**Desktop CNC milling machine: product brief**

**Who and why**
- Schools, university labs and small workshops order it from our catalogue to mill and engrave small parts in wood, plastic, brass and aluminium.
- They have a bench, not a machine room.

**Work**
- Work surface 220 × 180 mm, all of it within the tool's reach.
- Stock up to 35 mm high passes under everything. Vertical travel at least 70 mm.
- Work and clamps up to 5 kg; cutting force up to 20 N in any direction.
- Light cuts within 0.1 mm.
- Feed at least 12 mm/s on every axis.
- Two spindle speeds, at least 4,000 and 6,000 rpm. Cutters have 4 mm shanks.

**Use**
- Four hours a day, indoors, with dry chips.
- Each axis can be moved by hand with the power off, and finds its own zero.
- The head must not sink when power is cut.
- Play in the feeds can be taken up with hand tools.

**Size and mass**
- At most 520 mm wide and 400 mm high; fits a 750 mm deep bench, cables included.
- At most 21 kg.

**Must connect to**
- Our existing controller: 120 W intake and a 25-way D-sub lead.
- It drives three two-phase stepper motors at 1.2 A and 1,600 pulses a turn. It has a 24 V DC spindle output, on or off only, and three switch inputs.
- No mains in the machine.

**Volume and cost**
- 200 a year.
- Catalogue price about 1,900 euros; works cost at most 900 euros.

**Our shop**
- A general machine builder's shop: turning, milling, grinding, sheet work, welding, painting and 3D printing.
- Regional suppliers offer castings, mouldings, extrusions, forgings, gears, springs and circuit boards.

# The design

**What the cut asks of the machine**

The 20 N at the tool is small, but it acts on long levers. With the slide down, the cutter's tip is 106 mm below the crossbeam's screw and 93 mm in front of it. Stiffness and play therefore matter more than strength. Reach sets the travels: 227.4 mm across, 184.8 mm front to back and 80.4 mm vertically.

**Moving the gantry, not the work**

A moving table would sweep 180 + 180 = 360 mm front to back, so it saves little depth over a 376 mm base. It would also carry 5 kg of work out past its guides. A table moving both ways under a fixed column would sweep about 440 × 360 mm. I fix the table to the deck and move a gantry over it. The price is about 10 kg of moving mass, but at 0.5 m/s² that asks only 5 N.

The gantry's rails could stand on the deck beside the table, where chips would fall on them. I hang them under the deck instead. A 6.35 mm cross plate joins the uprights below and runs in slots in the base's sides. One central screw drives it. A cut at the end of the beam tries to skew the gantry, but with guide blocks 60 mm apart this gives 20 × 114 / 60 = 38 N, shared by two rails.

**Three feeds from one set of parts**

Ball screws run easily, but they cost more and can let the head sink. Belts can also run back. I choose M8 screws with a rolled 1.25 mm thread in acetal nuts, and the cost aim settles it.

- Speed: 720 rpm × 1.25 mm = 15 mm/s.
- Thrust: a nut needs about 1.5 N mm per newton when dry. The stepper's 0.2 N m at speed gives 133 N, against a 20 N cut and about 11 N of slide weight.
- Holding: greased, it needs about 1.0 N mm per newton, of which the lead accounts for 1.25 / 2π = 0.2. The screw therefore locks itself.
- Nut wear: on Z, 20 + 11 = 31 N on about 120 mm² of flank, sliding at 0.27 m/s, is 0.07 MPa m/s, about seven tenths of what acetal stands.

Each axis has two nuts on one aluminium holder. One is turned against the other until the play is gone. Their 12 mm bodies float in a 14 mm bore, so they find the screw's line.

Two flanged 6 × 17 × 6 bearings locate each screw, with a ground spacer between their inner rings. A greased stall at the starting torque of 0.4 N m could push 400 N; half of one bearing's static rating is 420 N, so the margin is thin at best and rests on an estimated friction. The thrust of a stall has to be measured; above 420 N, the feeds need larger bearings.

**Guides and squareness**

X and Y each have two 12 mm profile rails with four blocks. Z has two 9 mm rails with one long block each. One rail of every pair lies against two pins; the other is tightened after its carriage has been run along it. Dowels square the uprights to the cross plate and the head to its carriage.

**A beam that the carriage can reach through**

The beam is a folded 2.28 mm steel channel, 120 mm high, between 9.53 mm steel uprights. As plain cantilevers, two uprights 57 mm wide and 141 mm high give 0.01 mm sideways under 20 N.

The screw and rails lie inside the channel behind a cover. Two carriage ribs, each 8 mm high, pass above and below this cover to carry the head. A closed box would be stiffer but would leave them no way out. The open channel and its rails have a torsion constant of about 3,250 mm⁴. A 20 N cut from front to back at mid-beam twists it by 1,055 × 175 / (80,000 × 3,250) = 0.0007 rad, or 0.07 mm at the tool; a slanting cut can about double that. The end blocks should reduce it, but I expect this to be the machine's softest place.

**Two speeds from an on-off supply**

A motor in line with the spindle would give one speed. I set a 12 W brushed motor 43 mm in front and use a round belt on stepped pulleys. The lower step is 1:1, 4,800 rpm; the upper gives 4,800 × 13.5 / 9.3 = 6,970 rpm. After belt loss the lower step leaves 0.021 N m, or 21 N at a 2 mm cutter's edge. The upper step leaves 21 × 9.3 / 13.5 = 14.5 N, and a 4 mm cutter halves both.

The spindle runs in two flanged 8 × 16 × 5 bearings under a wave washer. It has a 4 mm bore and a set screw for the cutter. The bracket's sides reach 93 mm forward on a 68 mm back. Folded as one U, the first side would strike ordinary brake tooling, so I part it behind the spindle block.

**A table that can be renewed**

The table is 10 mm acetal, screwed to the deck. The cutter can go 2.5 mm into it while its screw heads lie 4 mm deep, so the machine can skim its own table true. An aluminium table would punish a cutter run too deep.

A plain table would give clamps nothing to hold, so this one has 24 threaded M6 holes, 40 mm apart across and 50 mm from front to back. Clamp screws must end above the deck, or they would push the table up.

**Making 200 a year without dies**

Sheet and plate are laser-cut and folded; the beam is punched. The base is one 3.42 mm steel shell with four welded foot plates. Carriage, slide, bearing housings and spindle block are milled from aluminium, because they need true seats and bores. Screws, shaft, pulleys and wheels are turned. Casting the base or moulding covers would put tooling on too few machines. Y and Z share a bearing housing, and all three feeds share nuts, holders, couplings and spacers.

Steppers, spindle motor, guides, bearings, couplings, belt, switches, feet and fasteners are bought.

**Leads that follow three axes**

The controller plugs into the rear wall. The Y motor and switch are wired directly to it. A trunk leaves through a gland, loops behind the machine and climbs the left upright to a junction board on the beam. The head's leads hang from an arm in a sleeved loop behind the beam, clear of the work. The spindle leads arch over the head. An inductive switch finds zero on each axis.

**Building and servicing it**

The base gets its guides, cross plate and Y drive before the table. The gantry and Z unit are built on the bench and placed on their dowels. Each pair of nuts is tightened with its carriage near the fixed bearings, where the screw's line is best defined. The spindle is trammed by hand, then the table is skimmed. A port in the beam gives access to the X nut. The X motor comes off with the left upright once the gantry is lifted off its dowels, which restore its place.

**Check against the brief**

- Work surface and reach: met, ±113.7 mm across and −90.2 to +94.6 mm from front to back. A table from −90 to +90 mm would have a front margin of 0.2 mm, which tolerances can use up, so it lies 1 mm further back. That leaves 1.2 mm in front and, as the zero switch trips 2.5 mm before the rear stop, 1.1 mm behind.
- Stock height: met; the head clears the table by 42.5 mm and the beam by 43 mm.
- Vertical travel: met, 80.4 mm.
- 5 kg of work: met as a load; it rests on the fixed deck and adds no moving mass. At the middle of a 344 × 180 mm strip of deck, 50 N gives 12 MPa, against 235 for S235; the strip sags 0.34 mm if its ends turn freely and 0.08 mm if they are held, so the sag has to be measured; above 0.1 mm, the deck needs ribs. The hold of the clamps' threads in acetal has to be tested.
- Feed against 20 N: met by calculation, 133 N available at 15 mm/s.
- Turning the cutter against 20 N: missed on the upper step and with 4 mm cutters. It takes a stronger motor, whose current must suit the controller's spindle output.
- Accuracy of 0.1 mm: not met at 20 N by the sum, because the beam's twist in a slanting cut gives about 2 × 0.07 = 0.14 mm at the tool. The beam needs thicker sheet, at some cost in mass, and its 10 mm front lips, too short to fold in that, must become separate strips; its gauge has to be worked out. The rest is to be tested, because the deck, which can bend, carries both the table and the Y rails.
- Spindle speeds and shank: met, 4,800 and 6,970 rpm, 4 mm.
- Daily duty and chips: to be tested. Acetal nuts and motor brushes wear, and the side slots are open to dust.
- Hand movement, zero finding, holding and play adjustment: met. The Y nuts are reached from below. Tipped up for them, the machine could fall, so two people set it level on a stand that comes in the box: a welded steel frame 200 mm high, open in the middle, with a cup for each foot. Its stability is to be tested.
- Width and height: met without the enclosure, 457 mm and 356 mm.
- Bench depth: met without the enclosure, about 570 mm including the trunk's loop.
- Mass: met without the enclosure, about 18.7 kg; the beam's thicker sheet, the stronger spindle motor and the enclosure must share the 2.3 kg left.
- Controller connection and no mains: met. At 1,600 pulses a turn, 12 mm/s takes 15,360 a second; whether the controller sends them has to be asked. Power draw is to be tested, estimated at 55 W with the 12 W spindle motor; the stronger one adds to it.
- Cost: not costed, so the limit of 900 euros isn't shown to be kept; parts and labour have to be priced before release. Rolled screws, shared feed parts and die-free processes serve it.

The steppers run without feedback, so a stall loses position until the axis is homed. There is no guard round the cutter; a school will need an enclosure, and that need is missed. One must come with every machine, with a door switch that breaks the spindle's lead and stops the feeds through the controller's stop terminal, as the zero switches take all three inputs; its fit within 520 × 400 mm, a 750 mm deep bench and 21 kg has to be worked out. It must also cover the hand wheels, which spin with the feed motors at up to 720 rpm.

The model that follows still lacks the stiffer beam, the stronger spindle motor, the enclosure and the stand. I won't release it without them.

design.py (build123d, millimetres) builds the pieces and their assembly, and ends with product, the parts list, where each made piece names the folder of its shop programs. Its other words: bodies: what moves as one, the first standing still; joins: how the copies of a body hold; joints: a tree, each at 0 in the pose drawn; stops: copies that meet at the end of a range; couples: gears, screws, belts and cables; cables: drawn only; order: each copy with the way it comes from, and how far; show: about six seconds of the product at work; carries: the load of its use; yearly: how many are made in a year; spec: the ratings, loads, sizes and flows of such a product; drives: what moves each axis; tools: tool points with their payload. Part 1 of 3:

FILE: design.py
"""Desktop three-axis gantry mill with a fixed 220 x 180 table."""

from math import cos, radians, sin, tan

from build123d import *


# ---------------------------------------------------------------- stock and standard sizes
THIN, MOTOR_PLATE_T, BEAM_T, SHEET, HEAVY, CROSS_T, UPRIGHT_T = 1.21, 1.9, 2.28, 3.04, 3.42, 6.35, 9.53
THIN_R, SHEET_R, HEAVY_R = 1.2, 2.5, 3  # inside bend radii
THIN_BEND, SHEET_BEND, HEAVY_BEND = THIN + THIN_R, SHEET + SHEET_R, HEAVY + HEAVY_R
PITCH = {3: 0.5, 4: 0.7, 5: 0.8, 6: 1, 8: 1.25}  # ISO coarse threads
CLEAR = {3: 3.4, 4: 4.5, 5: 5.5}  # ISO 273 medium
FINE_CLEAR_M4, WIDE_CLEAR_M3, WIDE_CLEAR_M4, HEAD_ROOM_M3 = 4.3, 3.8, 5, 6
SINK = 0.2  # countersunk heads lie this far under the face
EDGE = 0.4  # broken edges and lead-ins
WASHER_D, WASHER_T, SPRING_WASHER_T = 7, 0.5, 0.7  # captive on M3 screws, JIS B 1188
BUFFER_D, BUFFER_H = 6, 3  # rubber end stops
DOWEL_D, DOWEL_L, DOWEL_OUT, RAIL_PIN_L, RAIL_PIN_OUT = 3, 12, 3, 4, 1.6  # ISO 2338 m6; two pins are the datum edge of each pair of rails
PIN_GRIP, PIN_SLIP, REAMED_PAST = 0.01, 0.02, 2  # a pin is tight in one piece and slides in the other; blind holes go on past it
DOWEL_TIGHT, DOWEL_SLIP, DOWEL_WIDE = DOWEL_D - PIN_GRIP, DOWEL_D + PIN_SLIP, 4
DOWEL_ASIDE = (DOWEL_WIDE - DOWEL_D) / 2  # a unit goes on one dowel and is swung against the other, whose wide hole touches it on one side
CLINCH_D, CLINCH_H, CLINCH_SHANK = 6.3, 1.5, 0.9  # self-clinching nut M3

# Miniature profile guides: rail width, height, hole pitch, hole seat; block width, length, height, lift, holes across and along, their depth
MGN12 = dict(w=12, h=8, pitch=25, seat=3.5, block_w=27, block_l=34.7, top=13, lift=3, across=20, along=15, deep=3.5)
MGN9 = dict(w=9, h=6.5, pitch=20, seat=3, block_w=20, block_l=39.9, top=10, lift=2, across=15, along=16, deep=3)

# ---------------------------------------------------------------- travels and pose
X_TRAVEL, Y_TRAVEL, Z_TRAVEL = 227.4, 184.8, 80.4
X_POSE, Z_DOWN = 1, 50

# ---------------------------------------------------------------- feed drive, the same on all axes (z from the motor's face)
MOTOR_W, MOTOR_HOLES, MOTOR_THREAD_L, PILOT_D, PILOT_H = 42, 31, 4.5, 22, 2  # NEMA 17 face
FRONT_CAP, STACK, REAR_CAP = 7.5, 30, 9.5
MOTOR_L = FRONT_CAP + STACK + REAR_CAP
PILOT_BORE, SPIGOT_D, SPIGOT_H, SPIGOT_EDGE = PILOT_D + 0.02, PILOT_D - 0.02, 0.6, 0.3  # one reamed hole centres motor and bearing housing; pilot and spigot stay apart in the thinnest sheet
SHAFT_D, SHAFT_L, REAR_SHAFT_L, FLAT = 5, 18, 15, 0.5
ROTOR_D, AIR_GAP = 26, 0.15
SOCKET_Z, SOCKET_H = -MOTOR_L + 6, 6  # JST PH socket on the rear cap
COUPLING_D, COUPLING_L, COUPLING_HUB, COUPLING_RELIEF_D = 16, 20, 7, 5.6  # the shafts end in the hubs, clear of the slits
COUPLING_Z, COUPLING_SCREW = SHAFT_L - COUPLING_HUB, COUPLING_HUB / 2
SCREW_D, LEAD = 8, PITCH[8]  # M8 feed screws
BEARING_ID, BEARING_OD, BEARING_W, BEARING_FLANGE_D, BEARING_FLANGE = 6, 17, 6, 19, 1.2  # F606ZZ: C0 840 N, 420 N along the axis
BALL_R, BALL_PLAY, RACEWAY, SHIELD_GAP = 1, 0.02, 0.4, 0.25  # inside the bearings
SEAT_GRIP, SEAT_SLIP, JOURNAL_GRIP, JOURNAL_SLIP = 0.01, 0.02, 0.004, 0.01  # seats M7 or G7, journals k5 or g6: no bearing is tight on both rings
BEARING_SEAT, JOURNAL = BEARING_OD - SEAT_GRIP, BEARING_ID - JOURNAL_SLIP
TAIL_SEAT, TAIL_JOURNAL_D = BEARING_OD + SEAT_SLIP, BEARING_ID + JOURNAL_GRIP  # the Y screw's far bearing floats in its seat
HOUSING_WALL, HOUSING_FLANGE, HOUSING_W, HOUSING_NOSE, HOUSING_D = 12, 15.5, 64, 24, 37
BEARING_SPAN = HOUSING_WALL + 2 * BEARING_FLANGE
SPACER_D, SPACER_BORE, SPACER_L = 8.5, 6.1, BEARING_SPAN - 2 * BEARING_W  # between the inner rings
LOCK_NUT_H, FINE_PITCH, RELIEF_D, RELIEF_L, RELIEF_UNDER, THREAD_OUT = 3, 0.75, 4.9, 1.5, 1.3, 0.5
END_L = COUPLING_HUB + THREAD_OUT
CHAMBER_D, KEY_HOLE_D = 20, 5  # room for the coupling, and the ways to its two set screws
MOTOR_KEY_Z, SCREW_KEY_Z = COUPLING_Z + COUPLING_SCREW, COUPLING_Z + COUPLING_L - COUPLING_SCREW
CLAMP_L = BEARING_SPAN + LOCK_NUT_H + THREAD_OUT  # what a screw's fixed end carries
SCREW_END_Z = COUPLING_Z + COUPLING_L - COUPLING_HUB
SHOULDER_Z = SCREW_END_Z + END_L + CLAMP_L
HOUSING_L = SHOULDER_Z - BEARING_FLANGE - SHEET
NUT_FLANGE_D, NUT_FLANGE, NUT_BODY_D, NUT_BODY_L, NUT_SCREW_R, NUT_SLOT = 26, 4, 12, 6, 9.5, 100
NUT_NOTCH_D, NUT_NOTCHES = 3.175, [side + k * 22 for side in (90, 270) for k in (-1, 0, 1)]  # a pin turns the nut by these
HOLDER_W, HOLDER_L, HOLDER_FOOT, HOLDER_TOP, HOLDER_BORE, HOLDER_SCREW = 40, 14, 9.7, 8.5, 14, 16  # the nuts float in the bore, so that they find their screw's line
NUT_WINDOW = 20  # the nuts' flanges reach past the holder's foot

WHEEL_D, WHEEL_T, HUB_D, HUB_L, WHEEL_BORE_L, CRANK_R = 40, 12, 14, 9.5, 13, 14
HUB_SCREW = 4.8
KNOB_GAP, KNOB_KEY_L = 3.5, 11
GRIP_D, GRIP_L, GRIP_EDGE, GRIP_BORE, GRIP_RECESS_D, GRIP_RECESS = 13, 20, 0.8, 6.2, 9, 4
PIN_D, PIN_PLAY, PIN_HEAD_D, PIN_HEAD, PIN_THREAD_L, PIN_RELIEF_D, PIN_SLOT = 6, 0.3, 8.4, 3, 9, 3, 1.2
PIN_L = GRIP_L - GRIP_RECESS + PIN_PLAY
SENSOR_D, SENSOR_PITCH, SENSOR_L, SENSOR_THREAD_L, SENSOR_NUT_FLATS, SENSOR_NUT_H = 5, 0.5, 25, 23, 8, 2.7  # flush type, M5 x 0.5
SENSOR_GAP = 0.7  # steel slides across a home switch's end face, from 2.5 before the buffer; its thread sets the gap
TARGET_D, TARGET_L, TARGET_OUT = 5, 12, 3  # steel pins in the aluminium carriage and slide, which the switches see

# ---------------------------------------------------------------- base (origin on the desk, just in front of the table's middle)
BASE_W, BASE_FRONT, BASE_REAR, BASE_BOTTOM, DECK, LEAN = 344, -149, 227, 19, 76, 10
UNDER_DECK, REAR_INSIDE, SIDE_INSIDE = DECK - HEAVY, BASE_REAR - HEAVY, BASE_W / 2 - HEAVY
DECK_FRONT = BASE_FRONT + (DECK - BASE_BOTTOM) * tan(radians(LEAN))
CORNER, CORNER_RELIEF, CORNER_TOP, CORNER_GAP = 17, 6, 68, 0.5
SLOT_FRONT, SLOT_REAR, SLOT_Z, SLOT_H = -113, 213, 44.7, 10.5
APRON_W, APRON_H, APRON_RAMP, HUB_NOTCH = 234, 5.5, 5, 18
TABLE_W, TABLE_D, TABLE_T, TABLE_RECESS_D, TABLE_RECESS, TABLE_HOLE_D = 220, 180, 10, 8, 7, 4.5  # the screws' heads lie 4 under the top
TABLE_HOLES = [(x, y) for x in (-81, 0, 81) for y in (-52, 52)]
TABLE_Y = 1  # the table lies this far behind the origin, so that the cutter reaches past both its ends
CLAMP_D, CLAMP_HOLES = 6, [(x, y) for x in (-100, -60, -20, 20, 60, 100) for y in (-75, -25, 25, 75)]  # threaded through the table
FOOT_D, FOOT_H, FOOT_X, FOOT_INSET, FOOT_STUD, FOOT_RIB = 42, 30, 145, 26, 6, 3.5
FOOT_PLATE_T, FOOT_PLATE_REACH = CROSS_T, 22
FRONT_INSIDE = BASE_FRONT + (FOOT_H + FOOT_PLATE_T - BASE_BOTTOM) * tan(radians(LEAN)) + HEAVY / cos(radians(LEAN))
FOOT_Y = (FRONT_INSIDE + FOOT_INSET, REAR_INSIDE - FOOT_INSET)
Y_RAIL_X, Y_RAIL_Y, Y_RAIL_L = 101, 67.5, 295
Y_RAIL_HOLES = [side * k * MGN12["pitch"] for side in (-1, 1) for k in (1.5, 3.5, 5.5)]
BED_W, BED_T, BED_HOLES, BED_SINK = 20, 11.8, (-125.5, 0, 125.5), 0.9  # ground as a pair from 12 mm bar
BED_PINS = [((MGN12["w"] + DOWEL_D) / 2, y) for y in (-112.5, 112.5)]
CROSS_TOP = UNDER_DECK - BED_T - MGN12["top"]
CROSS_BOTTOM = CROSS_TOP - CROSS_T
Y_AXIS_Z, Y_MOTOR_Y = CROSS_BOTTOM - HOLDER_FOOT, -89
Y_BRACKET_W, Y_BRACKET_D, Y_BRACKET_SPAN, Y_BRACKET_EAR = 78, 48, 116, 8
Y_BRACKET_HOLES = [(x, y) for x in (-46.5, 46.5) for y in (13, 28, 43)]
TAIL_W, TAIL_T, TAIL_LOW, TAIL_HIGH, TAIL_SCREW, TAIL_FLOAT, TAIL_JOURNAL = 38, 13, 11, 18, 13.5, 1, 8
TAIL_STEM, TAIL_SHOULDER, TAIL_R = 15, 4.5, 3.5  # the stem carries the buffer and the home switch
TAIL_Y, Y_BUFFER_UP = REAR_INSIDE - TAIL_T, 13
GLAND_AT, GLAND_HOLE = (-68, 54), 16.3
DSUB_AT, DSUB_PITCH, DSUB_REAR, DSUB_CUT, DSUB_FLANGE = (55, 56), 47.04, (41.3, 10.7), (42.3, 11.5), 0.8  # 25-way D-sub, IEC 60807-3, mounted from outside
JACK_POST_FLATS, JACK_POST_L, JACK_POST_STUD = 5, 5.8, 4
Y_SENSOR_X, Y_SENSOR_UP = -11.5, HOLDER_FOOT + CROSS_T / 2  # its face, level with the cross plate
DECK_CLIP_X, DECK_CLIP_Y = 70, (-50, 45, 140)  # keep the Y motor's lead off the cross plate

# ---------------------------------------------------------------- gantry (origin on the middle of the X screw)
X_AXIS_Y, X_AXIS_Z = 187, 189  # head and beam pass over stock of 42
BEAM_L, BEAM_H, BEAM_FRONT, BEAM_BACK, LIP = 350, 120, -27, 17, 10
BEAM_INSIDE = BEAM_BACK - BEAM_T
GANTRY_W = BEAM_L + 2 * UPRIGHT_T
SIGHT_X, SIGHT_Z = 129.5, 44
BEAM_SIGHT = [(-SIGHT_X, -SIGHT_Z), (-SIGHT_X, SIGHT_Z), (SIGHT_X, -SIGHT_Z)]  # the home switch sits in the fourth place
NUT_PORT_AT, NUT_PORT = (100, 0), (30, 12)  # the X screw is greased and its nut turned from behind
KEY_SLOT_AT, KEY_SLOT = (121, 0), (30, 6)  # upright; a hex key swings in it on that nut's screws
UPRIGHT_FOOT = CROSS_TOP - X_AXIS_Z
FOOT_FRONT, FOOT_REAR, TOE_H, KNEE_Z, KNEE_R = -75, 20, 19.5, -67, 45
UPRIGHT_REAR, HEEL_Z, NAPE_Z, CROWN_Y = 30, -73, 27, 15
BOSS, BOSS_H, BOSS_RAMP = 3, 26, 3  # the upright is wider beside the motor
FOOT_SCREWS = (FOOT_FRONT + 10, FOOT_REAR - 10)
BEAM_SCREWS = [(y, z) for y in (-15, 10) for z in (-35, 35)]
CLIP_HOLES = [(22, -53), (15, -120)]
OPTION_HOLES = [(-15, -43), (7, -43)]
X_MOTOR_SINK = 1
END_T, COVER_H, COVER_GAP, COVER_SCREW_Z = HOUSING_WALL, 79, 0.7, 25
END_X = (BEAM_L - END_T) / 2
END_SCREWS = (-27, -16, 16, 27)
X_RAIL_L, X_RAIL_Z, X_BLOCK_X = 320, 27, 28
X_RAIL_HOLES = [2 * k * MGN12["pitch"] for k in range(-3, 4)]
X_RAIL_PINS = [(x, (MGN12["w"] + DOWEL_D) / 2 - X_RAIL_Z) for x in (-125, 125)]
X_SHOULDER = BEAM_L / 2 - END_T - BEARING_FLANGE
X_SCREW_TIP = -GANTRY_W / 2 + SCREW_END_Z
X_WHEEL_GAP, X_END_L, X_CRANK_ANGLE = 3.8, 15.5, 45
X_WHEEL_X = X_SHOULDER + CLAMP_L + X_WHEEL_GAP
X_KEY_X = MOTOR_KEY_Z - UPRIGHT_T - END_T / 2  # in the motor's end block
CROSS_Y = (FOOT_FRONT + FOOT_REAR) / 2
Y_BLOCK_Y, Y_NUT_Y, CROSS_NOTCH_W = 30, -10, 84
FLAG_W, FLAG_L = 10, 12  # this tongue trips the Y switch
FLAG_X = Y_SENSOR_X - SENSOR_GAP - FLAG_W / 2
Y_BACK = TAIL_Y - BUFFER_H - (X_AXIS_Y + FOOT_REAR)
CROSS_NOTCH_Y = Y_MOTOR_Y + SHEET + HOUSING_L + BUFFER_H + Y_TRAVEL - Y_BACK - X_AXIS_Y
BOARD_X, BOARD_W, BOARD_H, BOARD_T, STANDOFF_L, STANDOFF_D = -78, 64, 66, 1.6, 8, 4.2
BOARD_HOLES = [(x, z) for x in (-12, 12) for z in (-17, 17)]
# Plugs on the junction board: reference, poles, edge (-1 left, 1 right), place along the edge
BOARD_PLUGS = {"trunk": ("J1", 14, -1, -10), "X motor": ("J2", 4, -1, 21), "Z motor": ("J3", 4, 1, -22), "spindle": ("J4", 2, 1, -7), "Z home": ("J5", 3, 1, 7), "X home": ("J6", 3, 1, 22)}
PLUG_UP, PLUG_IN = 4, 5  # where the leads end in their plugs, from the board's face and edge
HOOD_W, HOOD_H, HOOD_D, HOOD_SPAN, HOOD_GAP = 96, 76, 22, 106, 0.5
HOOD_HOLES = [(x, z) for x in (-28, 28) for z in (-45.5, 45.5)]
HOOD_LEADS = STANDOFF_L - BEAM_T + BOARD_T + PLUG_UP  # how far behind the beam the cables enter
TRUNK_GROMMET, LEAD_GROMMET, GROMMET_LIP = dict(bore=8, hole=11, rim=14), dict(bore=4, hole=7, rim=10), 1.5
BEAM_CLIP_AT, X_LEAD_CLIP_AT = (18, 17), (75, -15)  # the head loop is anchored near the middle of the travel

# ---------------------------------------------------------------- head (origin on the Z screw, level with the X screw)
Z_AXIS_Y = 134
HEAD_W, HEAD_FRONT, HEAD_SIDE_REAR, HEAD_TOP, HEAD_BOTTOM, FRAME_INSIDE = 100, -20, 16.5, 104, -60.5, 21
FRAME_BACK, FRAME_W, FRAME_SIDE_FRONT, FRAME_RELIEF = FRAME_INSIDE + SHEET, HEAD_W - 2 * THIN, 4, 2
LID_W, LID_REAR = 99, 12
HEAD_SCREWS = [(9, -46), (9, 89)]
RIB_Z, RIB_H, FRAME_SCREW_X = 44.75, 8, 16
Z_SLOT_X, Z_SLOT_W, Z_SLOT_BRIDGE = 25, 9, 2.5
HEM_W, HEM_D, HEM_RELIEF, TAB_X, COVER_PLAY = 88, 9, 2, 33, 0.4
Z_RAIL_X, Z_RAIL_Z, Z_RAIL_L = 31.5, 12.2, 125
Z_RAIL_HOLES = [side * k * MGN9["pitch"] for side in (-1, 1) for k in (0.5, 2.5)]
Z_RAIL_PINS = [(Z_RAIL_X + (MGN9["w"] + DOWEL_D) / 2, Z_RAIL_Z + z) for z in (-40, 40)]
FRAME_DOWELS = [(0, RIB_Z), (0, -RIB_Z)]  # keep Z square to X
FRAME_DOWEL_HOLES = {DOWEL_SLIP: [(0, RIB_Z)], DOWEL_WIDE: [(DOWEL_ASIDE, -RIB_Z)]}
X_SENSOR_AT, X_TARGET_AT = (SIGHT_X, RIB_Z), (SIGHT_X - X_TRAVEL / 2, RIB_Z)
Z_BUFFER_AT, DRIVER_HOLE_D, NUT_KEY_D, NUT_PIN_Y, PORT_D = (28, 4), 5, 8, -11.5, 9
LOOP_ARM_X, LOOP_ARM_W, LOOP_ARM_L, LOOP_ARM_LOW, LOOP_ARM_HIGH = -4, 22, 80, 70, 96  # carries the head's leads over the beam
LOOP_ARM_HOLES, LOOP_ARM_CLIP = [(LOOP_ARM_X + x, 90) for x in (-6, 6)], (LOOP_ARM_X - 4, FRAME_BACK + LOOP_ARM_L - 6)
CARRIAGE_W = BEAM_L - 2 * (END_T + BUFFER_H) - X_TRAVEL
CARRIAGE_FRONT, CARRIAGE_PADS, CARRIAGE_T = Z_AXIS_Y + FRAME_BACK - X_AXIS_Y, BEAM_INSIDE - MGN12["top"], 22
CARRIAGE_FACE = CARRIAGE_PADS - CARRIAGE_T
CARRIAGE_CHANNEL, CARRIAGE_GROOVE, CARRIAGE_CROSS = 27.5, -14, HOLDER_L + 2

# ---------------------------------------------------------------- slide (origin on the Z screw, at the slide's middle)
SLIDE_H = HEAD_TOP - HEAD_BOTTOM - 2 * (SHEET + BUFFER_H) - HOUSING_FLANGE - Z_TRAVEL
SLIDE_Z = HEAD_BOTTOM + SHEET + BUFFER_H + Z_DOWN + SLIDE_H / 2
SLIDE_W, SLIDE_FRONT, SLIDE_PADS, SLIDE_GAP = 86.8, -17.5, FRAME_INSIDE - MGN9["top"], 42
SLIDE_SEAT, SLIDE_NOTCH_W, SLIDE_NOTCH_R, Z_NUT_Z = 22.5, 40, 6, -16
Z_TARGET_AT = (-Z_RAIL_X, 24)
Z_SENSOR_AT = (Z_TARGET_AT[0], SLIDE_Z - Z_DOWN + Z_TRAVEL + Z_TARGET_AT[1])  # in the frame, above the rail's end
POST_W, POST_H, POST_Z = 8, 10, (-20.5, 23)
BRACKET_W, BRACKET_FACE, BRACKET_BOTTOM, BRACKET_BACK_TOP, BRACKET_TOP = 68, -24, -31, 31.4, 34.8
BRACKET_SEAM = 0.4  # the U is too deep for the brake, so it is parted behind the spindle block
POST_FRONT = BRACKET_FACE + SHEET
ARM_FRONT, ARM_RAKE, ARM_UNDER, LEG_TOP_Y, LEG_FOOT_Y, ARM_R = -114, 4, 15, -40, -35, 16
SHELF_REAR, SHELF_GAP, SHELF_RELIEF = -49, 29.4, 2.7
BRACKET_SIGHT, BRACKET_SIGHT_D = (23.5, 13.5), 8
BLOCK_W, BLOCK_H, BLOCK_Z, BLOCK_CHAMFER = 32, 59, -17.8, 2.5
BLOCK_SCREWS = [(x, z) for x in (-11, 11) for z in (-6, 19)]
SPINDLE_Y, BELT_CENTRES = BRACKET_FACE - BLOCK_W / 2, 43
SPINDLE_D, SPINDLE_BEARING_OD, SPINDLE_BEARING_W, SPINDLE_FLANGE_D, SPINDLE_FLANGE = 8, 16, 5, 18, 1.1  # F688ZZ
SPINDLE_SEAT = SPINDLE_BEARING_OD + 0.01  # H7: both outer rings slide in, and soft-tipped set screws hold them
LOWER_JOURNAL, UPPER_JOURNAL, JOURNAL_L = SPINDLE_D + JOURNAL_GRIP, SPINDLE_D - JOURNAL_SLIP, 6  # the upper inner ring slides under its spring
WAIST_D, WAIST_RAMP, WAVE_BORE, WAVE_D, WAVE_H = 7.6, 1.5, 8.2, 10.6, 0.8  # the wave washer as fitted
NOSE_D, NOSE_L, COLLAR_D, COLLAR_L, TOOL_D, TOOL_BORE_L, TOOL_LEAD_IN = 14, 8.4, 10, 0.5, 4, 16, 0.5
SPINDLE_HALF = BLOCK_H / 2 + SPINDLE_FLANGE
NOSE_Z = -SPINDLE_HALF - COLLAR_L - NOSE_L
CUTTER_OUT, CUTTER_IN, CUTTER_D, CUTTER_FLUTE, CUTTER_CONE = 22, 15, 2, 8, 5
BELT_D, BELT_R, FAST_MOTOR_R, FAST_SPINDLE_R = 3.5, 11, 13.5, 9.3  # pitch radii: 4,800 rpm on the lower step, 7,000 on the upper
GROOVE_W, GROOVE_LIP, GROOVE_LAND, STEPS_Z = 4, 0.6, 4.4, 18.9  # the motor pulley's set screw lies in the land between the grooves
PULLEY_RIM, STEPS_H = (GROOVE_W - BELT_D) / 2, 2 * (GROOVE_W + GROOVE_LIP) + GROOVE_LAND
GROOVES, STEP_Z = (GROOVE_LIP + GROOVE_W / 2, STEPS_H - GROOVE_LIP - GROOVE_W / 2), GROOVE_W + GROOVE_LAND
PULLEY_SCREW_Z = (GROOVE_LIP + GROOVE_W + STEP_Z) / 2
PULLEY_SEAT_Z = SPINDLE_HALF + WAVE_H  # the nut clamps the pulley on this shoulder, not on the bearing
PULLEY_HUB_D, PULLEY_HUB_L = 15, STEPS_Z - BLOCK_Z - PULLEY_SEAT_Z
SPINDLE_PULLEY_L = PULLEY_HUB_L + STEPS_H
SPINDLE_NECK, SPINDLE_END = PULLEY_SEAT_Z + SPINDLE_PULLEY_L - RELIEF_L - 0.2, PULLEY_SEAT_Z + SPINDLE_PULLEY_L + LOCK_NUT_H + 1
SPINDLE_FLAT = (PULLEY_SEAT_Z + 0.6, PULLEY_SEAT_Z + 5.6)
DC_Y, DC_Z = SPINDLE_Y - BELT_CENTRES, BRACKET_TOP + MOTOR_PLATE_T
DC_D, DC_L, DC_RING_D, DC_RING_L, DC_BUSH_D, DC_BUSH_L, DC_HOLES, DC_SHAFT_L = 42, 49.5, 43.6, 37, 12, 3.5, 25, 17
TERMINAL_X, TERMINAL_H = 17, 4.5
MOTOR_PLATE_W, MOTOR_PLATE_D, TENSION = 51, 56, 3
MOTOR_PLATE_HOLES = [(x, y) for x in (-21, 21) for y in (-22, 22)]
TRUNK_D, LOOP_D = 7.5, 6.4  # sleeved bundles; their clips are a size smaller, and are drawn as they close on them
CABLE_CLIP, LOOP_CLIP, LEAD_CLIP = dict(bore=TRUNK_D, reach=9.5), dict(bore=LOOP_D, reach=8.5), dict(bore=3.4, reach=7)
CLIP_TAB, CLIP_WALL, CLIP_W = 2, 1, 8
STICK_CLIP_W, STICK_CLIP_BORE, STICK_CLIP_UP = 12, 3.6, 3.5

SIDES = (-1, 1)
UP, DOWN, RIGHT, LEFT, REAR, FRONT = (0, 0, 1), (0, 0, -1), (1, 0, 0), (-1, 0, 0), (0, 1, 0), (0, -1, 0)
LOW, HIGH = (Align.CENTER, Align.CENTER, Align.MIN), (Align.CENTER, Align.CENTER, Align.MAX)
CUT = Mode.SUBTRACT
MOTOR_PATTERN = [(a * MOTOR_HOLES / 2, b * MOTOR_HOLES / 2) for a in SIDES for b in SIDES]


# ================================================================ features
def frame(at, z_dir, x_dir=None):
    return Plane(at, x_dir=x_dir, z_dir=z_dir).location


def outline(*corners, on=Plane.XY):
    """A sketch through corners (u, v) or (u, v, radius)."""
    if sum(a[0] * b[1] - a[1] * b[0] for a, b in zip(corners, corners[1:] + corners[:1])) < 0:
        corners = corners[::-1]
    with BuildSketch(on) as sketch:
        Polygon(*[c[:2] for c in corners], align=None)
        for u, v, radius in (c for c in corners if len(c) == 3):
            fillet(sketch.vertices().sort_by_distance((u, v, 0))[0], radius)
    return sketch.sketch


def mirrored(*half):
    """The corners of an outline that is symmetric about u = 0."""
    return [*half, *((-c[0], *c[1:]) for c in reversed(half))]


def folded(path, t, r, on):
    """The section of a bent sheet that lies to the left of path."""
    points = [Vector(*p) for p in path]
    lefts = [Vector(0, 0, 1).cross((b - a).normalized()) for a, b in zip(points, points[1:])]
    near, far = [], []
    for p, a, b in zip(points, lefts[:1] + lefts, lefts + lefts[-1:]):
        q, turn = p + (a + b) * t / (1 + a.dot(b)), a.cross(b).Z
        radii = [(), ()] if abs(turn) < 1e-6 else [(r + t,), (r,)] if turn > 0 else [(r,), (r + t,)]
        near.append((p.X, p.Y, *radii[0]))
        far.append((q.X, q.Y, *radii[1]))
    return outline(*near, *far[::-1], on=on)


def across(y):
    """The (x, z) plane at y; it extrudes toward the front."""
    return Plane.XZ.offset(-y)


def slab(x, y, z, mode=Mode.ADD):
    """A box between two values on each axis."""
    with Locations((sum(x) / 2, sum(y) / 2, sum(z) / 2)):
        Box(abs(x[1] - x[0]), abs(y[1] - y[0]), abs(z[1] - z[0]), mode=mode)


def both(size):
    return -size / 2, size / 2


def holes(points, way, d, depth, point=False):
    """Holes of diameter d that run from each point along way; point: they end in a drill's cone."""
    with Locations(*[frame(p, way) for p in points]):
        Cylinder(d / 2, depth, align=LOW, mode=CUT)
        if point:
            with Locations((0, 0, depth)):
                Cone(d / 2, 0, d / 2 / tan(radians(59)), align=LOW, mode=CUT)


def blind_threads(points, way, d, depth):
    """Tapped holes, drilled three pitches deeper than their thread."""
    holes(points, way, d - PITCH[d], depth + 3 * PITCH[d], point=True)
    holes(points, way, d, depth)


def countersunk(points, way, d, depth, sink=SINK):
    """Clearance holes for ISO 10642 screws."""
    holes(points, way, CLEAR[d], depth)
    with Locations(*[frame(p, way) for p in points]):
        mouth = 1.12 * d + sink
        Cone(mouth, CLEAR[d] / 2, mouth - CLEAR[d] / 2, align=LOW, mode=CUT)


def lead_in(points, way, d, size=EDGE):
    """Chamfers at the mouths of bores."""
    with Locations(*[frame(p, way) for p in points]):
        Cone(d / 2 + size, d / 2, size, align=LOW, mode=CUT)


def pin_seats(points, way, d, depth):
    """Blind reamed holes for pins that are pressed in so deep."""
    holes(points, way, d - PIN_GRIP, depth + REAMED_PAST, point=True)
    lead_in(points, way, d - PIN_GRIP)


def turned(*profile, mode=Mode.ADD):
    """A body of revolution about z through (radius, z) corners."""
    revolve(outline(*profile, on=Plane.XZ), Axis.Z, mode=mode)


def block_holes(guide):
    return [(a * guide["across"] / 2, b * guide["along"] / 2) for a in SIDES for b in SIDES]


# ================================================================ base
def make_base_shell():
    half, flat = BASE_W / 2, BASE_W / 2 - HEAVY_BEND
    fold_front, fold_rear = DECK_FRONT + CORNER, BASE_REAR - CORNER
    face = Plane((0, BASE_FRONT, BASE_BOTTOM), x_dir=RIGHT, z_dir=(0, -cos(radians(LEAN)), sin(radians(LEAN))))
    face_h, hub = (DECK - BASE_BOTTOM) / cos(radians(LEAN)), (Y_AXIS_Z - BASE_BOTTOM) / cos(radians(LEAN))
    toe = BASE_FRONT + HEAVY / cos(radians(LEAN)) + CORNER_GAP
    with BuildPart() as shell:
        section = [(BASE_REAR, BASE_BOTTOM), (BASE_REAR, DECK), (DECK_FRONT, DECK), (BASE_FRONT, BASE_BOTTOM)]
        extrude(folded(section, HEAVY, HEAVY_R, Plane.YZ), half, both=True)
        for s in SIDES:
            slab((s * flat, s * half), (fold_front, fold_rear), (UNDER_DECK, DECK), CUT)
            for y in ((fold_front - CORNER_RELIEF, fold_front), (fold_rear, fold_rear + CORNER_RELIEF)):
                slab((s * (flat - HEAVY / 2), s * half), y, (UNDER_DECK, DECK), CUT)
        extrude(folded([(half, CORNER_TOP), (half, DECK), (-half, DECK), (-half, CORNER_TOP)], HEAVY, HEAVY_R, across(fold_rear)), fold_rear - fold_front)
        side = [(toe, BASE_BOTTOM), (REAR_INSIDE - CORNER_GAP, BASE_BOTTOM), (REAR_INSIDE - CORNER_GAP, CORNER_TOP), (toe + (CORNER_TOP - BASE_BOTTOM) * tan(radians(LEAN)), CORNER_TOP)]
        for x in (-half, SIDE_INSIDE):
            extrude(outline(*side, on=Plane.YZ.offset(x)), HEAVY)
        with BuildSketch(Plane.YZ):  # the cross plate runs in these slots
            with Locations(((SLOT_FRONT + SLOT_REAR) / 2, SLOT_Z)):
                SlotOverall(SLOT_REAR - SLOT_FRONT, SLOT_H)
        extrude(amount=half, both=True, mode=CUT)
        with BuildSketch(face):  # the front's lower edge, and the notch for the hand wheel's hub
            Rectangle(BASE_W + 2, face_h / 2)
            for s in SIDES:
                add(outline((s * half, face_h), (s * half, 0, 4), (s * APRON_W / 2, 0, 2), (s * (APRON_W / 2 - APRON_RAMP), APRON_H, 3), (0, APRON_H), (0, face_h)), mode=CUT)
            SlotOverall(2 * hub + HUB_NOTCH, HUB_NOTCH, rotation=90)
        extrude(amount=-HEAVY, mode=CUT)
        deck = [*((x, y + TABLE_Y) for x, y in TABLE_HOLES), *((s * Y_RAIL_X, Y_RAIL_Y + y) for s in SIDES for y in BED_HOLES), *((x, Y_MOTOR_Y + y) for x, y in Y_BRACKET_HOLES)]
        holes([(x, y, DECK) for x, y in deck], DOWN, 3, HEAVY)
        holes([(s * TAIL_SCREW, BASE_REAR, Y_AXIS_Z) for s in SIDES], FRONT, WIDE_CLEAR_M4, HEAVY)
        holes([(GLAND_AT[0], BASE_REAR, GLAND_AT[1])], FRONT, GLAND_HOLE, HEAVY)
        holes([(DSUB_AT[0] + s * DSUB_PITCH / 2, BASE_REAR, DSUB_AT[1]) for s in SIDES], FRONT, 3, HEAVY)
        with BuildSketch(across(BASE_REAR)):
            with Locations(DSUB_AT):
                RectangleRounded(*DSUB_CUT, 2)
        extrude(amount=HEAVY, mode=CUT)
    return shell.part


def make_foot_plate():
    """Welded to two walls; +x is the side wall, +y the end wall."""
    side, reach = SIDE_INSIDE - FOOT_X, FOOT_PLATE_REACH
    with BuildPart() as plate:
        extrude(outline((side, FOOT_INSET), (-reach, FOOT_INSET), (-reach, -reach, 10), (side, -reach)), FOOT_PLATE_T / 2, both=True)
        holes([(0, 0, FOOT_PLATE_T / 2)], DOWN, FOOT_STUD, FOOT_PLATE_T)
    return plate.part


def make_rail_bed():
    """The rail lies on z = 0, the deck on z = BED_T."""
    with BuildPart() as bed:
        Box(BED_W, Y_RAIL_L, BED_T, align=LOW)
        holes([(0, y, 0) for y in Y_RAIL_HOLES], UP, 3, BED_T)
        countersunk([(0, y, 0) for y in BED_HOLES], UP, 3, BED_T, BED_SINK)
        holes([(x, y, 0) for x, y in BED_PINS], UP, DOWEL_TIGHT, BED_T)
    return bed.part


def make_y_motor_bracket():
    """Origin on the motor's face."""
    half, top = Y_BRACKET_W / 2, UNDER_DECK - Y_AXIS_Z
    fold = top - SHEET_BEND
    with BuildPart() as bracket:
        plan = [(-half, Y_BRACKET_D), (-half, 0), (half, 0), (half, Y_BRACKET_D)]
        extrude(folded(plan, SHEET, SHEET_R, Plane.XY.offset(-MOTOR_W / 2)), fold + MOTOR_W / 2)
        extrude(outline((14, -MOTOR_W / 2), (Y_BRACKET_D, -MOTOR_W / 2), (Y_BRACKET_D, 8), (20, 8, 3), on=Plane.YZ), half, both=True, mode=CUT)
        for s in SIDES:
            ear = [(s * Y_BRACKET_SPAN / 2, top), (s * (half - SHEET), top), (s * (half - SHEET), fold - 1)]
            extrude(folded(ear[::s], SHEET, SHEET_R, across(Y_BRACKET_D)), Y_BRACKET_D - Y_BRACKET_EAR)
        holes([(0, 0, 0)], REAR, PILOT_BORE, SHEET)
        holes([(x, 0, z) for x, z in MOTOR_PATTERN], REAR, CLEAR[3], SHEET)
        holes([(x, y, top) for x, y in Y_BRACKET_HOLES], DOWN, WIDE_CLEAR_M3, SHEET)
    return bracket.part


def make_tail_block():
    """Carries the bearing that steadies the Y screw's far end; z along the screw, y up."""
    with BuildPart() as block:
        half = [(TAIL_W / 2, -TAIL_LOW), (TAIL_W / 2, TAIL_SHOULDER), (TAIL_STEM / 2, TAIL_SHOULDER, TAIL_R), (TAIL_STEM / 2, TAIL_HIGH)]
        extrude(outline(*mirrored(*half)), -TAIL_T)
        holes([(0, 0, 0)], DOWN, TAIL_SEAT, TAIL_T)
        lead_in([(0, 0, 0)], DOWN, TAIL_SEAT)
        holes([(TAIL_STEM / 2, Y_SENSOR_UP, -TAIL_T / 2)], LEFT, SENSOR_D, TAIL_STEM)
        holes([(s * TAIL_SCREW, 0, 0) for s in SIDES], DOWN, 4, TAIL_T)
    return block.part


def make_table():
    with BuildPart() as table:
        Box(TABLE_W, TABLE_D, TABLE_T, align=LOW)
        chamfer(table.edges().group_by(Axis.Z)[-1], EDGE)
        with Locations(*[(x, y, TABLE_T) for x, y in TABLE_HOLES]):
            CounterBoreHole(TABLE_HOLE_D / 2, TABLE_RECESS_D / 2, TABLE_RECESS)  # wide holes: acetal grows more than the deck
        holes([(x, y, TABLE_T) for x, y in CLAMP_HOLES], DOWN, CLAMP_D, TABLE_T)
    return table.part


# ================================================================ gantry
def make_cross_plate():
    """The top face is z = 0."""
    half = GANTRY_W / 2
    flag = [(FLAG_X + FLAG_W / 2, FOOT_REAR, 3), (FLAG_X + FLAG_W / 2, FOOT_REAR + FLAG_L, 2), (FLAG_X - FLAG_W / 2, FOOT_REAR + FLAG_L, 2), (FLAG_X - FLAG_W / 2, FOOT_REAR, 3)]
    front = mirrored((CROSS_NOTCH_W / 2, CROSS_NOTCH_Y, 4), (CROSS_NOTCH_W / 2, FOOT_FRONT, 2), (half, FOOT_FRONT), (half, FOOT_REAR))
    with BuildPart() as plate:
        extrude(outline(*front[:4], *flag, *front[4:]), -CROSS_T)
        with BuildSketch():
            with Locations((0, Y_NUT_Y)):
                RectangleRounded(NUT_WINDOW, HOLDER_L + 16, 3)
        extrude(amount=-CROSS_T, mode=CUT)
        holes([(s * Y_RAIL_X + u, CROSS_Y + k * Y_BLOCK_Y + v, 0) for s in SIDES for k in SIDES for u, v in block_holes(MGN12)], DOWN, CLEAR[3], CROSS_T)
        holes([(s * (half - UPRIGHT_T / 2), y, 0) for s in SIDES for y in FOOT_SCREWS], DOWN, CLEAR[5], CROSS_T)
        for s, d, y in ((-1, DOWEL_SLIP, CROSS_Y), (1, DOWEL_WIDE, CROSS_Y - DOWEL_ASIDE)):  # keep X square to Y
            holes([(s * (half - UPRIGHT_T / 2), y, 0)], DOWN, d, CROSS_T)
            lead_in([(s * (half - UPRIGHT_T / 2), y, 0)], DOWN, d)
        holes([(s * HOLDER_SCREW, Y_NUT_Y, 0) for s in SIDES], DOWN, 4, CROSS_T)
    return plate.part


def make_upright(side):
    """The inner face is x = 0; side: 1 right, -1 left."""
    out, inward, outward = side * UPRIGHT_T, (-side, 0, 0), (side, 0, 0)
    boss = [(BEAM_FRONT, BOSS_H + BOSS_RAMP, 4), (BEAM_FRONT - BOSS, BOSS_H, 3), (BEAM_FRONT - BOSS, -BOSS_H, 3), (BEAM_FRONT, -BOSS_H - BOSS_RAMP, 4)]
    corners = [(FOOT_FRONT, UPRIGHT_FOOT), (FOOT_REAR, UPRIGHT_FOOT), (UPRIGHT_REAR, HEEL_Z, 60), (UPRIGHT_REAR, NAPE_Z, 20), (CROWN_Y, BEAM_H / 2, 1), (BEAM_FRONT, BEAM_H / 2, 1),
               *boss, (BEAM_FRONT, KNEE_Z, KNEE_R), (FOOT_FRONT, UPRIGHT_FOOT + TOE_H, 3)]
    with BuildPart() as upright:
        extrude(outline(*corners, on=Plane.YZ), out)
        holes([(out, 0, 0)], inward, PILOT_D + 0.3, UPRIGHT_T)
        countersunk([(out, y, z) for y, z in BEAM_SCREWS], inward, 4, UPRIGHT_T)
        if side < 0:
            countersunk([(0, y, z) for y, z in MOTOR_PATTERN], outward, 3, UPRIGHT_T, X_MOTOR_SINK)
        else:
            holes([(0, y, z) for y, z in MOTOR_PATTERN], outward, CLEAR[3], UPRIGHT_T)
        holes([(out, y, z) for y, z in CLIP_HOLES + OPTION_HOLES], inward, 3, UPRIGHT_T)
        blind_threads([(out / 2, y, UPRIGHT_FOOT) for y in FOOT_SCREWS], UP, 5, 11.5)
        pin_seats([(out / 2, CROSS_Y, UPRIGHT_FOOT)], UP, DOWEL_D, DOWEL_L - DOWEL_OUT)
    return upright.part


def make_right_upright():
    return make_upright(1)


def make_left_upright():
    return make_upright(-1)


CLINCH_NUTS = [(x, s * X_RAIL_Z) for s in SIDES for x in X_RAIL_HOLES]
HOLDER_KEYS = [(-X_TRAVEL / 2, s * HOLDER_SCREW) for s in SIDES]  # the nut holder is lined up with the carriage at the motor's end
BEAM_PUNCHED = {
    CLEAR[4]: [*BEAM_SIGHT, *((s * END_X, z) for s in SIDES for z in END_SCREWS), *HOLDER_KEYS],
    STANDOFF_D: [*((BOARD_X + x, z) for x, z in BOARD_HOLES), *CLINCH_NUTS],
}
BEAM_DRILLED = {3: [*((BOARD_X + x, z) for x, z in HOOD_HOLES), BEAM_CLIP_AT], SENSOR_D: [X_SENSOR_AT], DOWEL_TIGHT: X_RAIL_PINS}


def make_beam():
    top = BEAM_H / 2
    with BuildPart() as beam:
        section = [(BEAM_FRONT, LIP - top), (BEAM_FRONT, -top), (BEAM_BACK, -top), (BEAM_BACK, top), (BEAM_FRONT, top), (BEAM_FRONT, top - LIP)]
        extrude(folded(section, BEAM_T, SHEET_R, Plane.YZ), BEAM_L / 2, both=True)
        for d, places in {**BEAM_PUNCHED, **BEAM_DRILLED}.items():
            holes([(x, BEAM_BACK, z) for x, z in places], FRONT, d, BEAM_T)
        with BuildSketch(across(BEAM_BACK)):
            with Locations(NUT_PORT_AT):
                SlotOverall(*NUT_PORT)
            with Locations(KEY_SLOT_AT):
                SlotOverall(*KEY_SLOT, rotation=90)
        extrude(amount=BEAM_T, mode=CUT)
    return beam.part


def make_beam_end(bore, key_hole=False):
    """Joins beam, cover and upright."""
    half, front = END_T / 2, BEAM_FRONT + THIN
    with BuildPart() as end:
        slab(both(END_T), (front, BEAM_INSIDE), both(COVER_H))
        holes([(half, 0, 0)], LEFT, bore, END_T)
        lead_in([(half, 0, 0)], LEFT, bore)
        lead_in([(-half, 0, 0)], RIGHT, bore)
        holes([(half, y, z) for y, z in BEAM_SCREWS], LEFT, 4, END_T)
        blind_threads([(0, front, s * COVER_SCREW_Z) for s in SIDES], REAR, 3, 6.5)
        blind_threads([(0, BEAM_INSIDE, z) for z in END_SCREWS], FRONT, 4, 9)
        if key_hole:
            holes([(X_KEY_X, front, 0)], REAR, KEY_HOLE_D, -front)
    return end.part


def make_bearing_end():
    return make_beam_end(BEARING_SEAT)


def make_motor_end():
    return make_beam_end(CHAMBER_D, key_hole=True)


def make_beam_cover():
    with BuildPart() as cover:
        with BuildSketch():
            RectangleRounded(BEAM_L - 2 * COVER_GAP, COVER_H, 1)
            with GridLocations(2 * END_X, 2 * COVER_SCREW_Z, 2, 2):
                Circle(CLEAR[3] / 2, mode=CUT)
        extrude(amount=THIN)
    return cover.part


def make_junction_board():
    with BuildPart() as board:
        with BuildSketch():
            Rectangle(BOARD_W, BOARD_H)
            with Locations(*BOARD_HOLES):
                Circle(1.6, mode=CUT)
        extrude(amount=BOARD_T)
    return board.part


def make_board_hood():
    """Its flanges lie on y = 0; it goes on over the plugged cables, which slip through slits into the holes for their grommets."""
    half, top, corner = HOOD_W / 2, HOOD_H / 2, THIN_BEND + HOOD_GAP
    with BuildPart() as hood:
        section = [(THIN, -HOOD_SPAN / 2), (THIN, -top), (HOOD_D, -top), (HOOD_D, top), (THIN, top), (THIN, HOOD_SPAN / 2)]
        extrude(folded(section, THIN, THIN_R, Plane.YZ), half - corner, both=True)
        extrude(folded([(half, HOOD_GAP), (half, HOOD_D), (-half, HOOD_D), (-half, HOOD_GAP)], THIN, THIN_R, Plane.XY), top - corner, both=True)
        for name, (_, _, edge, place) in BOARD_PLUGS.items():
            grommet = TRUNK_GROMMET if name == "trunk" else LEAD_GROMMET
            with BuildSketch(Plane.YZ.offset(edge * half)) as notch:
                with Locations((HOOD_LEADS, -place)):
                    Circle(grommet["hole"] / 2)
                    Rectangle(HOOD_LEADS, grommet["bore"], align=(Align.MAX, Align.CENTER))
            extrude(notch.sketch, -edge * THIN, mode=CUT)
        holes([(x, 0, z) for x, z in HOOD_HOLES], REAR, 4, THIN)
    return hood.part


# ================================================================ head
def make_x_carriage():
    """Its two ribs pass above and below the beam's cover."""
    wide, high = both(CARRIAGE_W), both(2 * RIB_Z + RIB_H)
    with BuildPart() as carriage:
        slab(wide, (CARRIAGE_FRONT, CARRIAGE_PADS), high)
        slab(wide, (CARRIAGE_FRONT, CARRIAGE_FACE), both(2 * RIB_Z - RIB_H), CUT)
        slab(wide, (-HOLDER_FOOT, CARRIAGE_PADS), both(CARRIAGE_CHANNEL), CUT)
        slab(both(CARRIAGE_CROSS), (-HOLDER_FOOT, CARRIAGE_PADS), high, CUT)
        slab(wide, (CARRIAGE_GROOVE, -HOLDER_FOOT), both(NUT_WINDOW), CUT)
        holes([(k * X_BLOCK_X + v, CARRIAGE_FACE, s * X_RAIL_Z + u) for s in SIDES for k in SIDES for u, v in block_holes(MGN12)], REAR, CLEAR[3], CARRIAGE_T)
        holes([(0, CARRIAGE_FACE, s * HOLDER_SCREW) for s in SIDES], REAR, 4, -HOLDER_FOOT - CARRIAGE_FACE)
        blind_threads([(k * FRAME_SCREW_X, CARRIAGE_FRONT, s * RIB_Z) for s in SIDES for k in SIDES], REAR, 4, 9)
        pin_seats([(x, CARRIAGE_FRONT, z) for x, z in FRAME_DOWELS], REAR, DOWEL_D, DOWEL_L - DOWEL_OUT)
        pin_seats([(X_TARGET_AT[0], CARRIAGE_PADS, X_TARGET_AT[1])], FRONT, TARGET_D, TARGET_L - TARGET_OUT)
    return carriage.part

def make_z_frame():
    """The top flange aims the Z screw: it is gauged square to the back within half a degree."""
    half = FRAME_W / 2
    neck = half - SHEET_BEND - FRAME_RELIEF
    low, high = HEAD_BOTTOM + SHEET_BEND + FRAME_RELIEF, HEAD_TOP - SHEET_BEND - FRAME_RELIEF
    lid = mirrored((LID_W / 2, HEAD_FRONT, 2.5), (LID_W / 2, LID_REAR, 1), (neck, LID_REAR))
    with BuildPart() as z_frame:
        extrude(folded([(LID_REAR, HEAD_BOTTOM), (FRAME_BACK, HEAD_BOTTOM), (FRAME_BACK, HEAD_TOP), (LID_REAR, HEAD_TOP)], SHEET, SHEET_R, Plane.YZ), neck, both=True)
        for z in (HEAD_BOTTOM, HEAD_TOP - SHEET):
            extrude(outline(*lid, on=Plane.XY.offset(z)), SHEET)
        extrude(folded([(half, FRAME_SIDE_FRONT), (half, FRAME_BACK), (-half, FRAME_BACK), (-half, FRAME_SIDE_FRONT)], SHEET, SHEET_R, Plane.XY.offset(low)), high - low)
        holes([(0, 0, HEAD_TOP)], DOWN, PILOT_BORE, SHEET)
        holes([(x, y, HEAD_TOP) for x, y in MOTOR_PATTERN], DOWN, CLEAR[3], SHEET)
        holes([(x, y, HEAD_BOTTOM) for x, y in MOTOR_PATTERN], UP, DRIVER_HOLE_D, SHEET)  # the driver's way to the motor screws
        holes([(s * NUT_SCREW_R, 0, HEAD_BOTTOM) for s in SIDES], UP, NUT_KEY_D, SHEET)  # and to the lower nut's screws
        holes([(0, NUT_PIN_Y, HEAD_BOTTOM)], UP, PORT_D, SHEET)  # for the pin that turns it, and for grease
        for s in SIDES:
            holes([(s * half, y, z) for y, z in HEAD_SCREWS], (-s, 0, 0), 3, SHEET)
        back = {
            3: [*((s * Z_RAIL_X, Z_RAIL_Z + z) for s in SIDES for z in Z_RAIL_HOLES), *LOOP_ARM_HOLES],
            CLEAR[4]: [(k * FRAME_SCREW_X, s * RIB_Z) for s in SIDES for k in SIDES],
            PORT_D: [(s * HOLDER_SCREW, SLIDE_Z + Z_NUT_Z) for s in SIDES],
            SENSOR_D: [Z_SENSOR_AT], DOWEL_TIGHT: Z_RAIL_PINS, **FRAME_DOWEL_HOLES,
        }
        for d, places in back.items():
            holes([(x, FRAME_BACK, z) for x, z in places], FRONT, d, SHEET)
        for d, places in FRAME_DOWEL_HOLES.items():
            lead_in([(x, FRAME_BACK, z) for x, z in places], FRONT, d)
    return z_frame.part


def make_loop_arm():
    """Screwed to the Z frame's back."""
    section = [(FRAME_BACK, LOOP_ARM_HIGH), (FRAME_BACK, LOOP_ARM_LOW), (FRAME_BACK + LOOP_ARM_L, LOOP_ARM_LOW)]
    with BuildPart() as arm:
        extrude(folded(section, SHEET, SHEET_R, Plane.YZ.offset(LOOP_ARM_X)), LOOP_ARM_W / 2, both=True)
        fillet(arm.edges().filter_by(Axis.Z).group_by(Axis.Y)[-1], 3)
        holes([(x, FRAME_BACK, z) for x, z in LOOP_ARM_HOLES], REAR, CLEAR[3], SHEET)
        holes([(*LOOP_ARM_CLIP, LOOP_ARM_LOW)], UP, 3, SHEET)
    return arm.part


def make_z_cover():
    half, low, high = HEAD_W / 2, HEAD_BOTTOM + SHEET + COVER_PLAY, HEAD_TOP - SHEET - COVER_PLAY
    inside, notch = HEAD_FRONT + THIN, THIN_BEND + THIN / 2
    with BuildPart() as cover:
        extrude(folded([(-half, HEAD_SIDE_REAR), (-half, HEAD_FRONT), (half, HEAD_FRONT), (half, HEAD_SIDE_REAR)], THIN, THIN_R, Plane.XY.offset(low)), high - low)
        slab(both(HEM_W + 2 * HEM_RELIEF), (HEAD_FRONT, inside), (low, low + notch), CUT)
        extrude(folded([(HEAD_FRONT, low + notch), (HEAD_FRONT, low), (HEAD_FRONT + HEM_D, low)], THIN, THIN_R, Plane.YZ), HEM_W / 2, both=True)
        for s in SIDES:
            slab((s * (TAB_X - HEM_RELIEF / 2), s * (HEM_W / 2 + HEM_RELIEF)), (HEAD_FRONT, inside), (high - notch, high), CUT)
            extrude(folded([(HEAD_FRONT + HEM_D, high), (HEAD_FRONT, high), (HEAD_FRONT, high - notch)], THIN, THIN_R, Plane.YZ.offset(s * TAB_X)), s * (HEM_W / 2 - TAB_X))
            slab([s * Z_SLOT_X + u for u in both(Z_SLOT_W)], (HEAD_FRONT, HEAD_FRONT + notch), (low, high - Z_SLOT_BRIDGE), CUT)  # bridged at the top
            holes([(s * half, y, z) for y, z in HEAD_SCREWS], (-s, 0, 0), 4, THIN)
    return cover.part


def make_z_slide():
    """Two columns on the guide blocks and a web for the nut holder."""
    half, web = SLIDE_NOTCH_W / 2, [Z_NUT_Z + u for u in both(HOLDER_L)]
    with BuildPart() as slide:
        slab(both(SLIDE_W), (SLIDE_FRONT, SLIDE_PADS), both(SLIDE_H))
        slab(both(SLIDE_GAP), (-HOLDER_FOOT, SLIDE_PADS), both(SLIDE_H), CUT)
        for s, z in zip(SIDES, web):
            extrude(outline(*mirrored((half, z, SLIDE_NOTCH_R), (half, s * SLIDE_H)), on=across(SLIDE_PADS)), SLIDE_PADS - SLIDE_FRONT, mode=CUT)
        posts = [(s * Z_SLOT_X, z) for s in SIDES for z in POST_Z]
        with BuildSketch(across(SLIDE_FRONT)):
            with Locations(*posts):
                Rectangle(POST_W, POST_H)
        extrude(amount=SLIDE_FRONT - POST_FRONT)
        blind_threads([(x, POST_FRONT, z) for x, z in posts], REAR, 4, 9)
        fixings = [(s * Z_RAIL_X + u, SLIDE_FRONT, v) for s in SIDES for u, v in block_holes(MGN9)]
        holes(fixings, REAR, CLEAR[3], SLIDE_PADS - SLIDE_FRONT)
        holes(fixings, REAR, HEAD_ROOM_M3, SLIDE_PADS - SLIDE_SEAT - SLIDE_FRONT)
        holes([(s * HOLDER_SCREW, SLIDE_FRONT, Z_NUT_Z) for s in SIDES], REAR, 4, -HOLDER_FOOT - SLIDE_FRONT)
        pin_seats([(Z_TARGET_AT[0], SLIDE_PADS, Z_TARGET_AT[1])], FRONT, TARGET_D, TARGET_L - TARGET_OUT)
    return slide.part


def make_spindle_bracket(side):
    """One half of the bracket; side: 1 right, -1 left."""
    x, back, fold = side * BRACKET_W / 2, POST_FRONT, BRACKET_TOP - SHEET_BEND - SHEET / 2
    heel = back - SHEET_BEND - 1
    plan = [(x, heel), (x, back), (side * BRACKET_SEAM / 2, back)]
    cheek = [(heel, BRACKET_BOTTOM), (heel, BRACKET_BACK_TOP), (SHELF_REAR + SHELF_RELIEF, BRACKET_BACK_TOP), (SHELF_REAR + SHELF_RELIEF, fold), (ARM_FRONT, fold),
             (ARM_FRONT + ARM_RAKE, ARM_UNDER, 1), (LEG_TOP_Y, ARM_UNDER, ARM_R), (LEG_FOOT_Y, BRACKET_BOTTOM, 1)]
    shelf = [(x, fold), (x, BRACKET_TOP), (side * SHELF_GAP / 2, BRACKET_TOP)]
    with BuildPart() as bracket:
        extrude(folded(plan[::side], SHEET, SHEET_R, Plane.XY.offset(BRACKET_BOTTOM)), BRACKET_BACK_TOP - BRACKET_BOTTOM)
        extrude(outline(*cheek, on=Plane.YZ.offset(x)), -side * SHEET)
        extrude(folded(shelf[::side], SHEET, SHEET_R, across(SHELF_REAR)), SHELF_REAR - ARM_FRONT)
        holes([(side * Z_SLOT_X, back, z) for z in POST_Z], FRONT, CLEAR[4], SHEET)
        holes([(side * BRACKET_SIGHT[0], back, BRACKET_SIGHT[1])], FRONT, BRACKET_SIGHT_D, SHEET)
        holes([(u, back, BLOCK_Z + z) for u, z in BLOCK_SCREWS if u * side > 0], FRONT, 4, SHEET)
        holes([(u, DC_Y + y, BRACKET_TOP) for u, y in MOTOR_PLATE_HOLES if u * side > 0], DOWN, 3, SHEET)
    return bracket.part


def make_right_bracket():
    return make_spindle_bracket(1)


def make_left_bracket():
    return make_spindle_bracket(-1)


def make_motor_plate():
    with BuildPart() as plate:
        with BuildSketch():
            RectangleRounded(MOTOR_PLATE_W, MOTOR_PLATE_D, 2)
            Circle(DC_BUSH_D / 2 + 0.15, mode=CUT)
            with Locations(*[(0, s * DC_HOLES / 2) for s in SIDES]):
                Circle(CLEAR[3] / 2, mode=CUT)
            with Locations(*MOTOR_PLATE_HOLES):  # the plate slides to tension the belt
                SlotCenterToCenter(TENSION, CLEAR[3], rotation=90, mode=CUT)
        extrude(amount=MOTOR_PLATE_T)
    return plate.part


def make_spindle_block():
    half = BLOCK_W / 2
    with BuildPart() as block:
        Box(BLOCK_W, BLOCK_W, BLOCK_H)
        chamfer(block.edges().filter_by(Axis.Z).group_by(Axis.Y)[0], BLOCK_CHAMFER)
        Hole(SPINDLE_SEAT / 2)
        for s in SIDES:
            lead_in([(0, 0, s * BLOCK_H / 2)], (0, 0, -s), SPINDLE_SEAT)
        holes([(x, -half, z) for x, z in BLOCK_SCREWS], REAR, FINE_CLEAR_M4, BLOCK_W)
        holes([(half, 0, s * (BLOCK_H - SPINDLE_BEARING_W) / 2) for s in SIDES], LEFT, 3, half)
    return block.part


def make_spindle_shaft():
    """Origin at the block's middle."""
    lower, upper, waist, seat, crest = LOWER_JOURNAL / 2, UPPER_JOURNAL / 2, WAIST_D / 2, JOURNAL / 2, BEARING_ID / 2
    span, neck, end = SPINDLE_HALF - JOURNAL_L, SPINDLE_NECK, SPINDLE_END
    nose = [(0, NOSE_Z), (NOSE_D / 2 - EDGE, NOSE_Z), (NOSE_D / 2, NOSE_Z + EDGE), (NOSE_D / 2, NOSE_Z + NOSE_L), (COLLAR_D / 2, NOSE_Z + NOSE_L), (COLLAR_D / 2, -SPINDLE_HALF)]
    journals = [(lower, -SPINDLE_HALF), (lower, -span), (waist, WAIST_RAMP - span), (waist, span - WAIST_RAMP), (upper, span), (upper, PULLEY_SEAT_Z - EDGE), (upper - EDGE, PULLEY_SEAT_Z)]
    top = [(seat, PULLEY_SEAT_Z), (seat, neck), (RELIEF_D / 2, neck), (RELIEF_D / 2, neck + RELIEF_L), (crest, neck + RELIEF_L), (crest, end - 0.5), (crest - 0.5, end), (0, end)]
    with BuildPart() as shaft:
        turned(*nose, *journals, *top)
        holes([(0, 0, NOSE_Z)], UP, TOOL_D, TOOL_BORE_L, point=True)
        lead_in([(0, 0, NOSE_Z)], UP, TOOL_D, TOOL_LEAD_IN)
        holes([(NOSE_D / 2, 0, NOSE_Z + NOSE_L / 2)], LEFT, 3, NOSE_D / 2)
        slab((crest - FLAT, crest), both(BEARING_ID), SPINDLE_FLAT, CUT)
    return shaft.part


def pulley_steps(z, lower, upper):
    """Two steps for the round belt, from z up, with these pitch radii."""
    turned((0, z), (lower + PULLEY_RIM, z), (lower + PULLEY_RIM, z + STEP_Z), (upper + PULLEY_RIM, z + STEP_Z), (upper + PULLEY_RIM, z + STEPS_H), (0, z + STEPS_H))
    with BuildSketch(Plane.XZ) as grooves:
        with Locations(*[(radius + PULLEY_RIM, z + height) for radius, height in zip((lower, upper), GROOVES)]):
            Circle(GROOVE_W / 2)
    revolve(grooves.sketch, Axis.Z, mode=CUT)
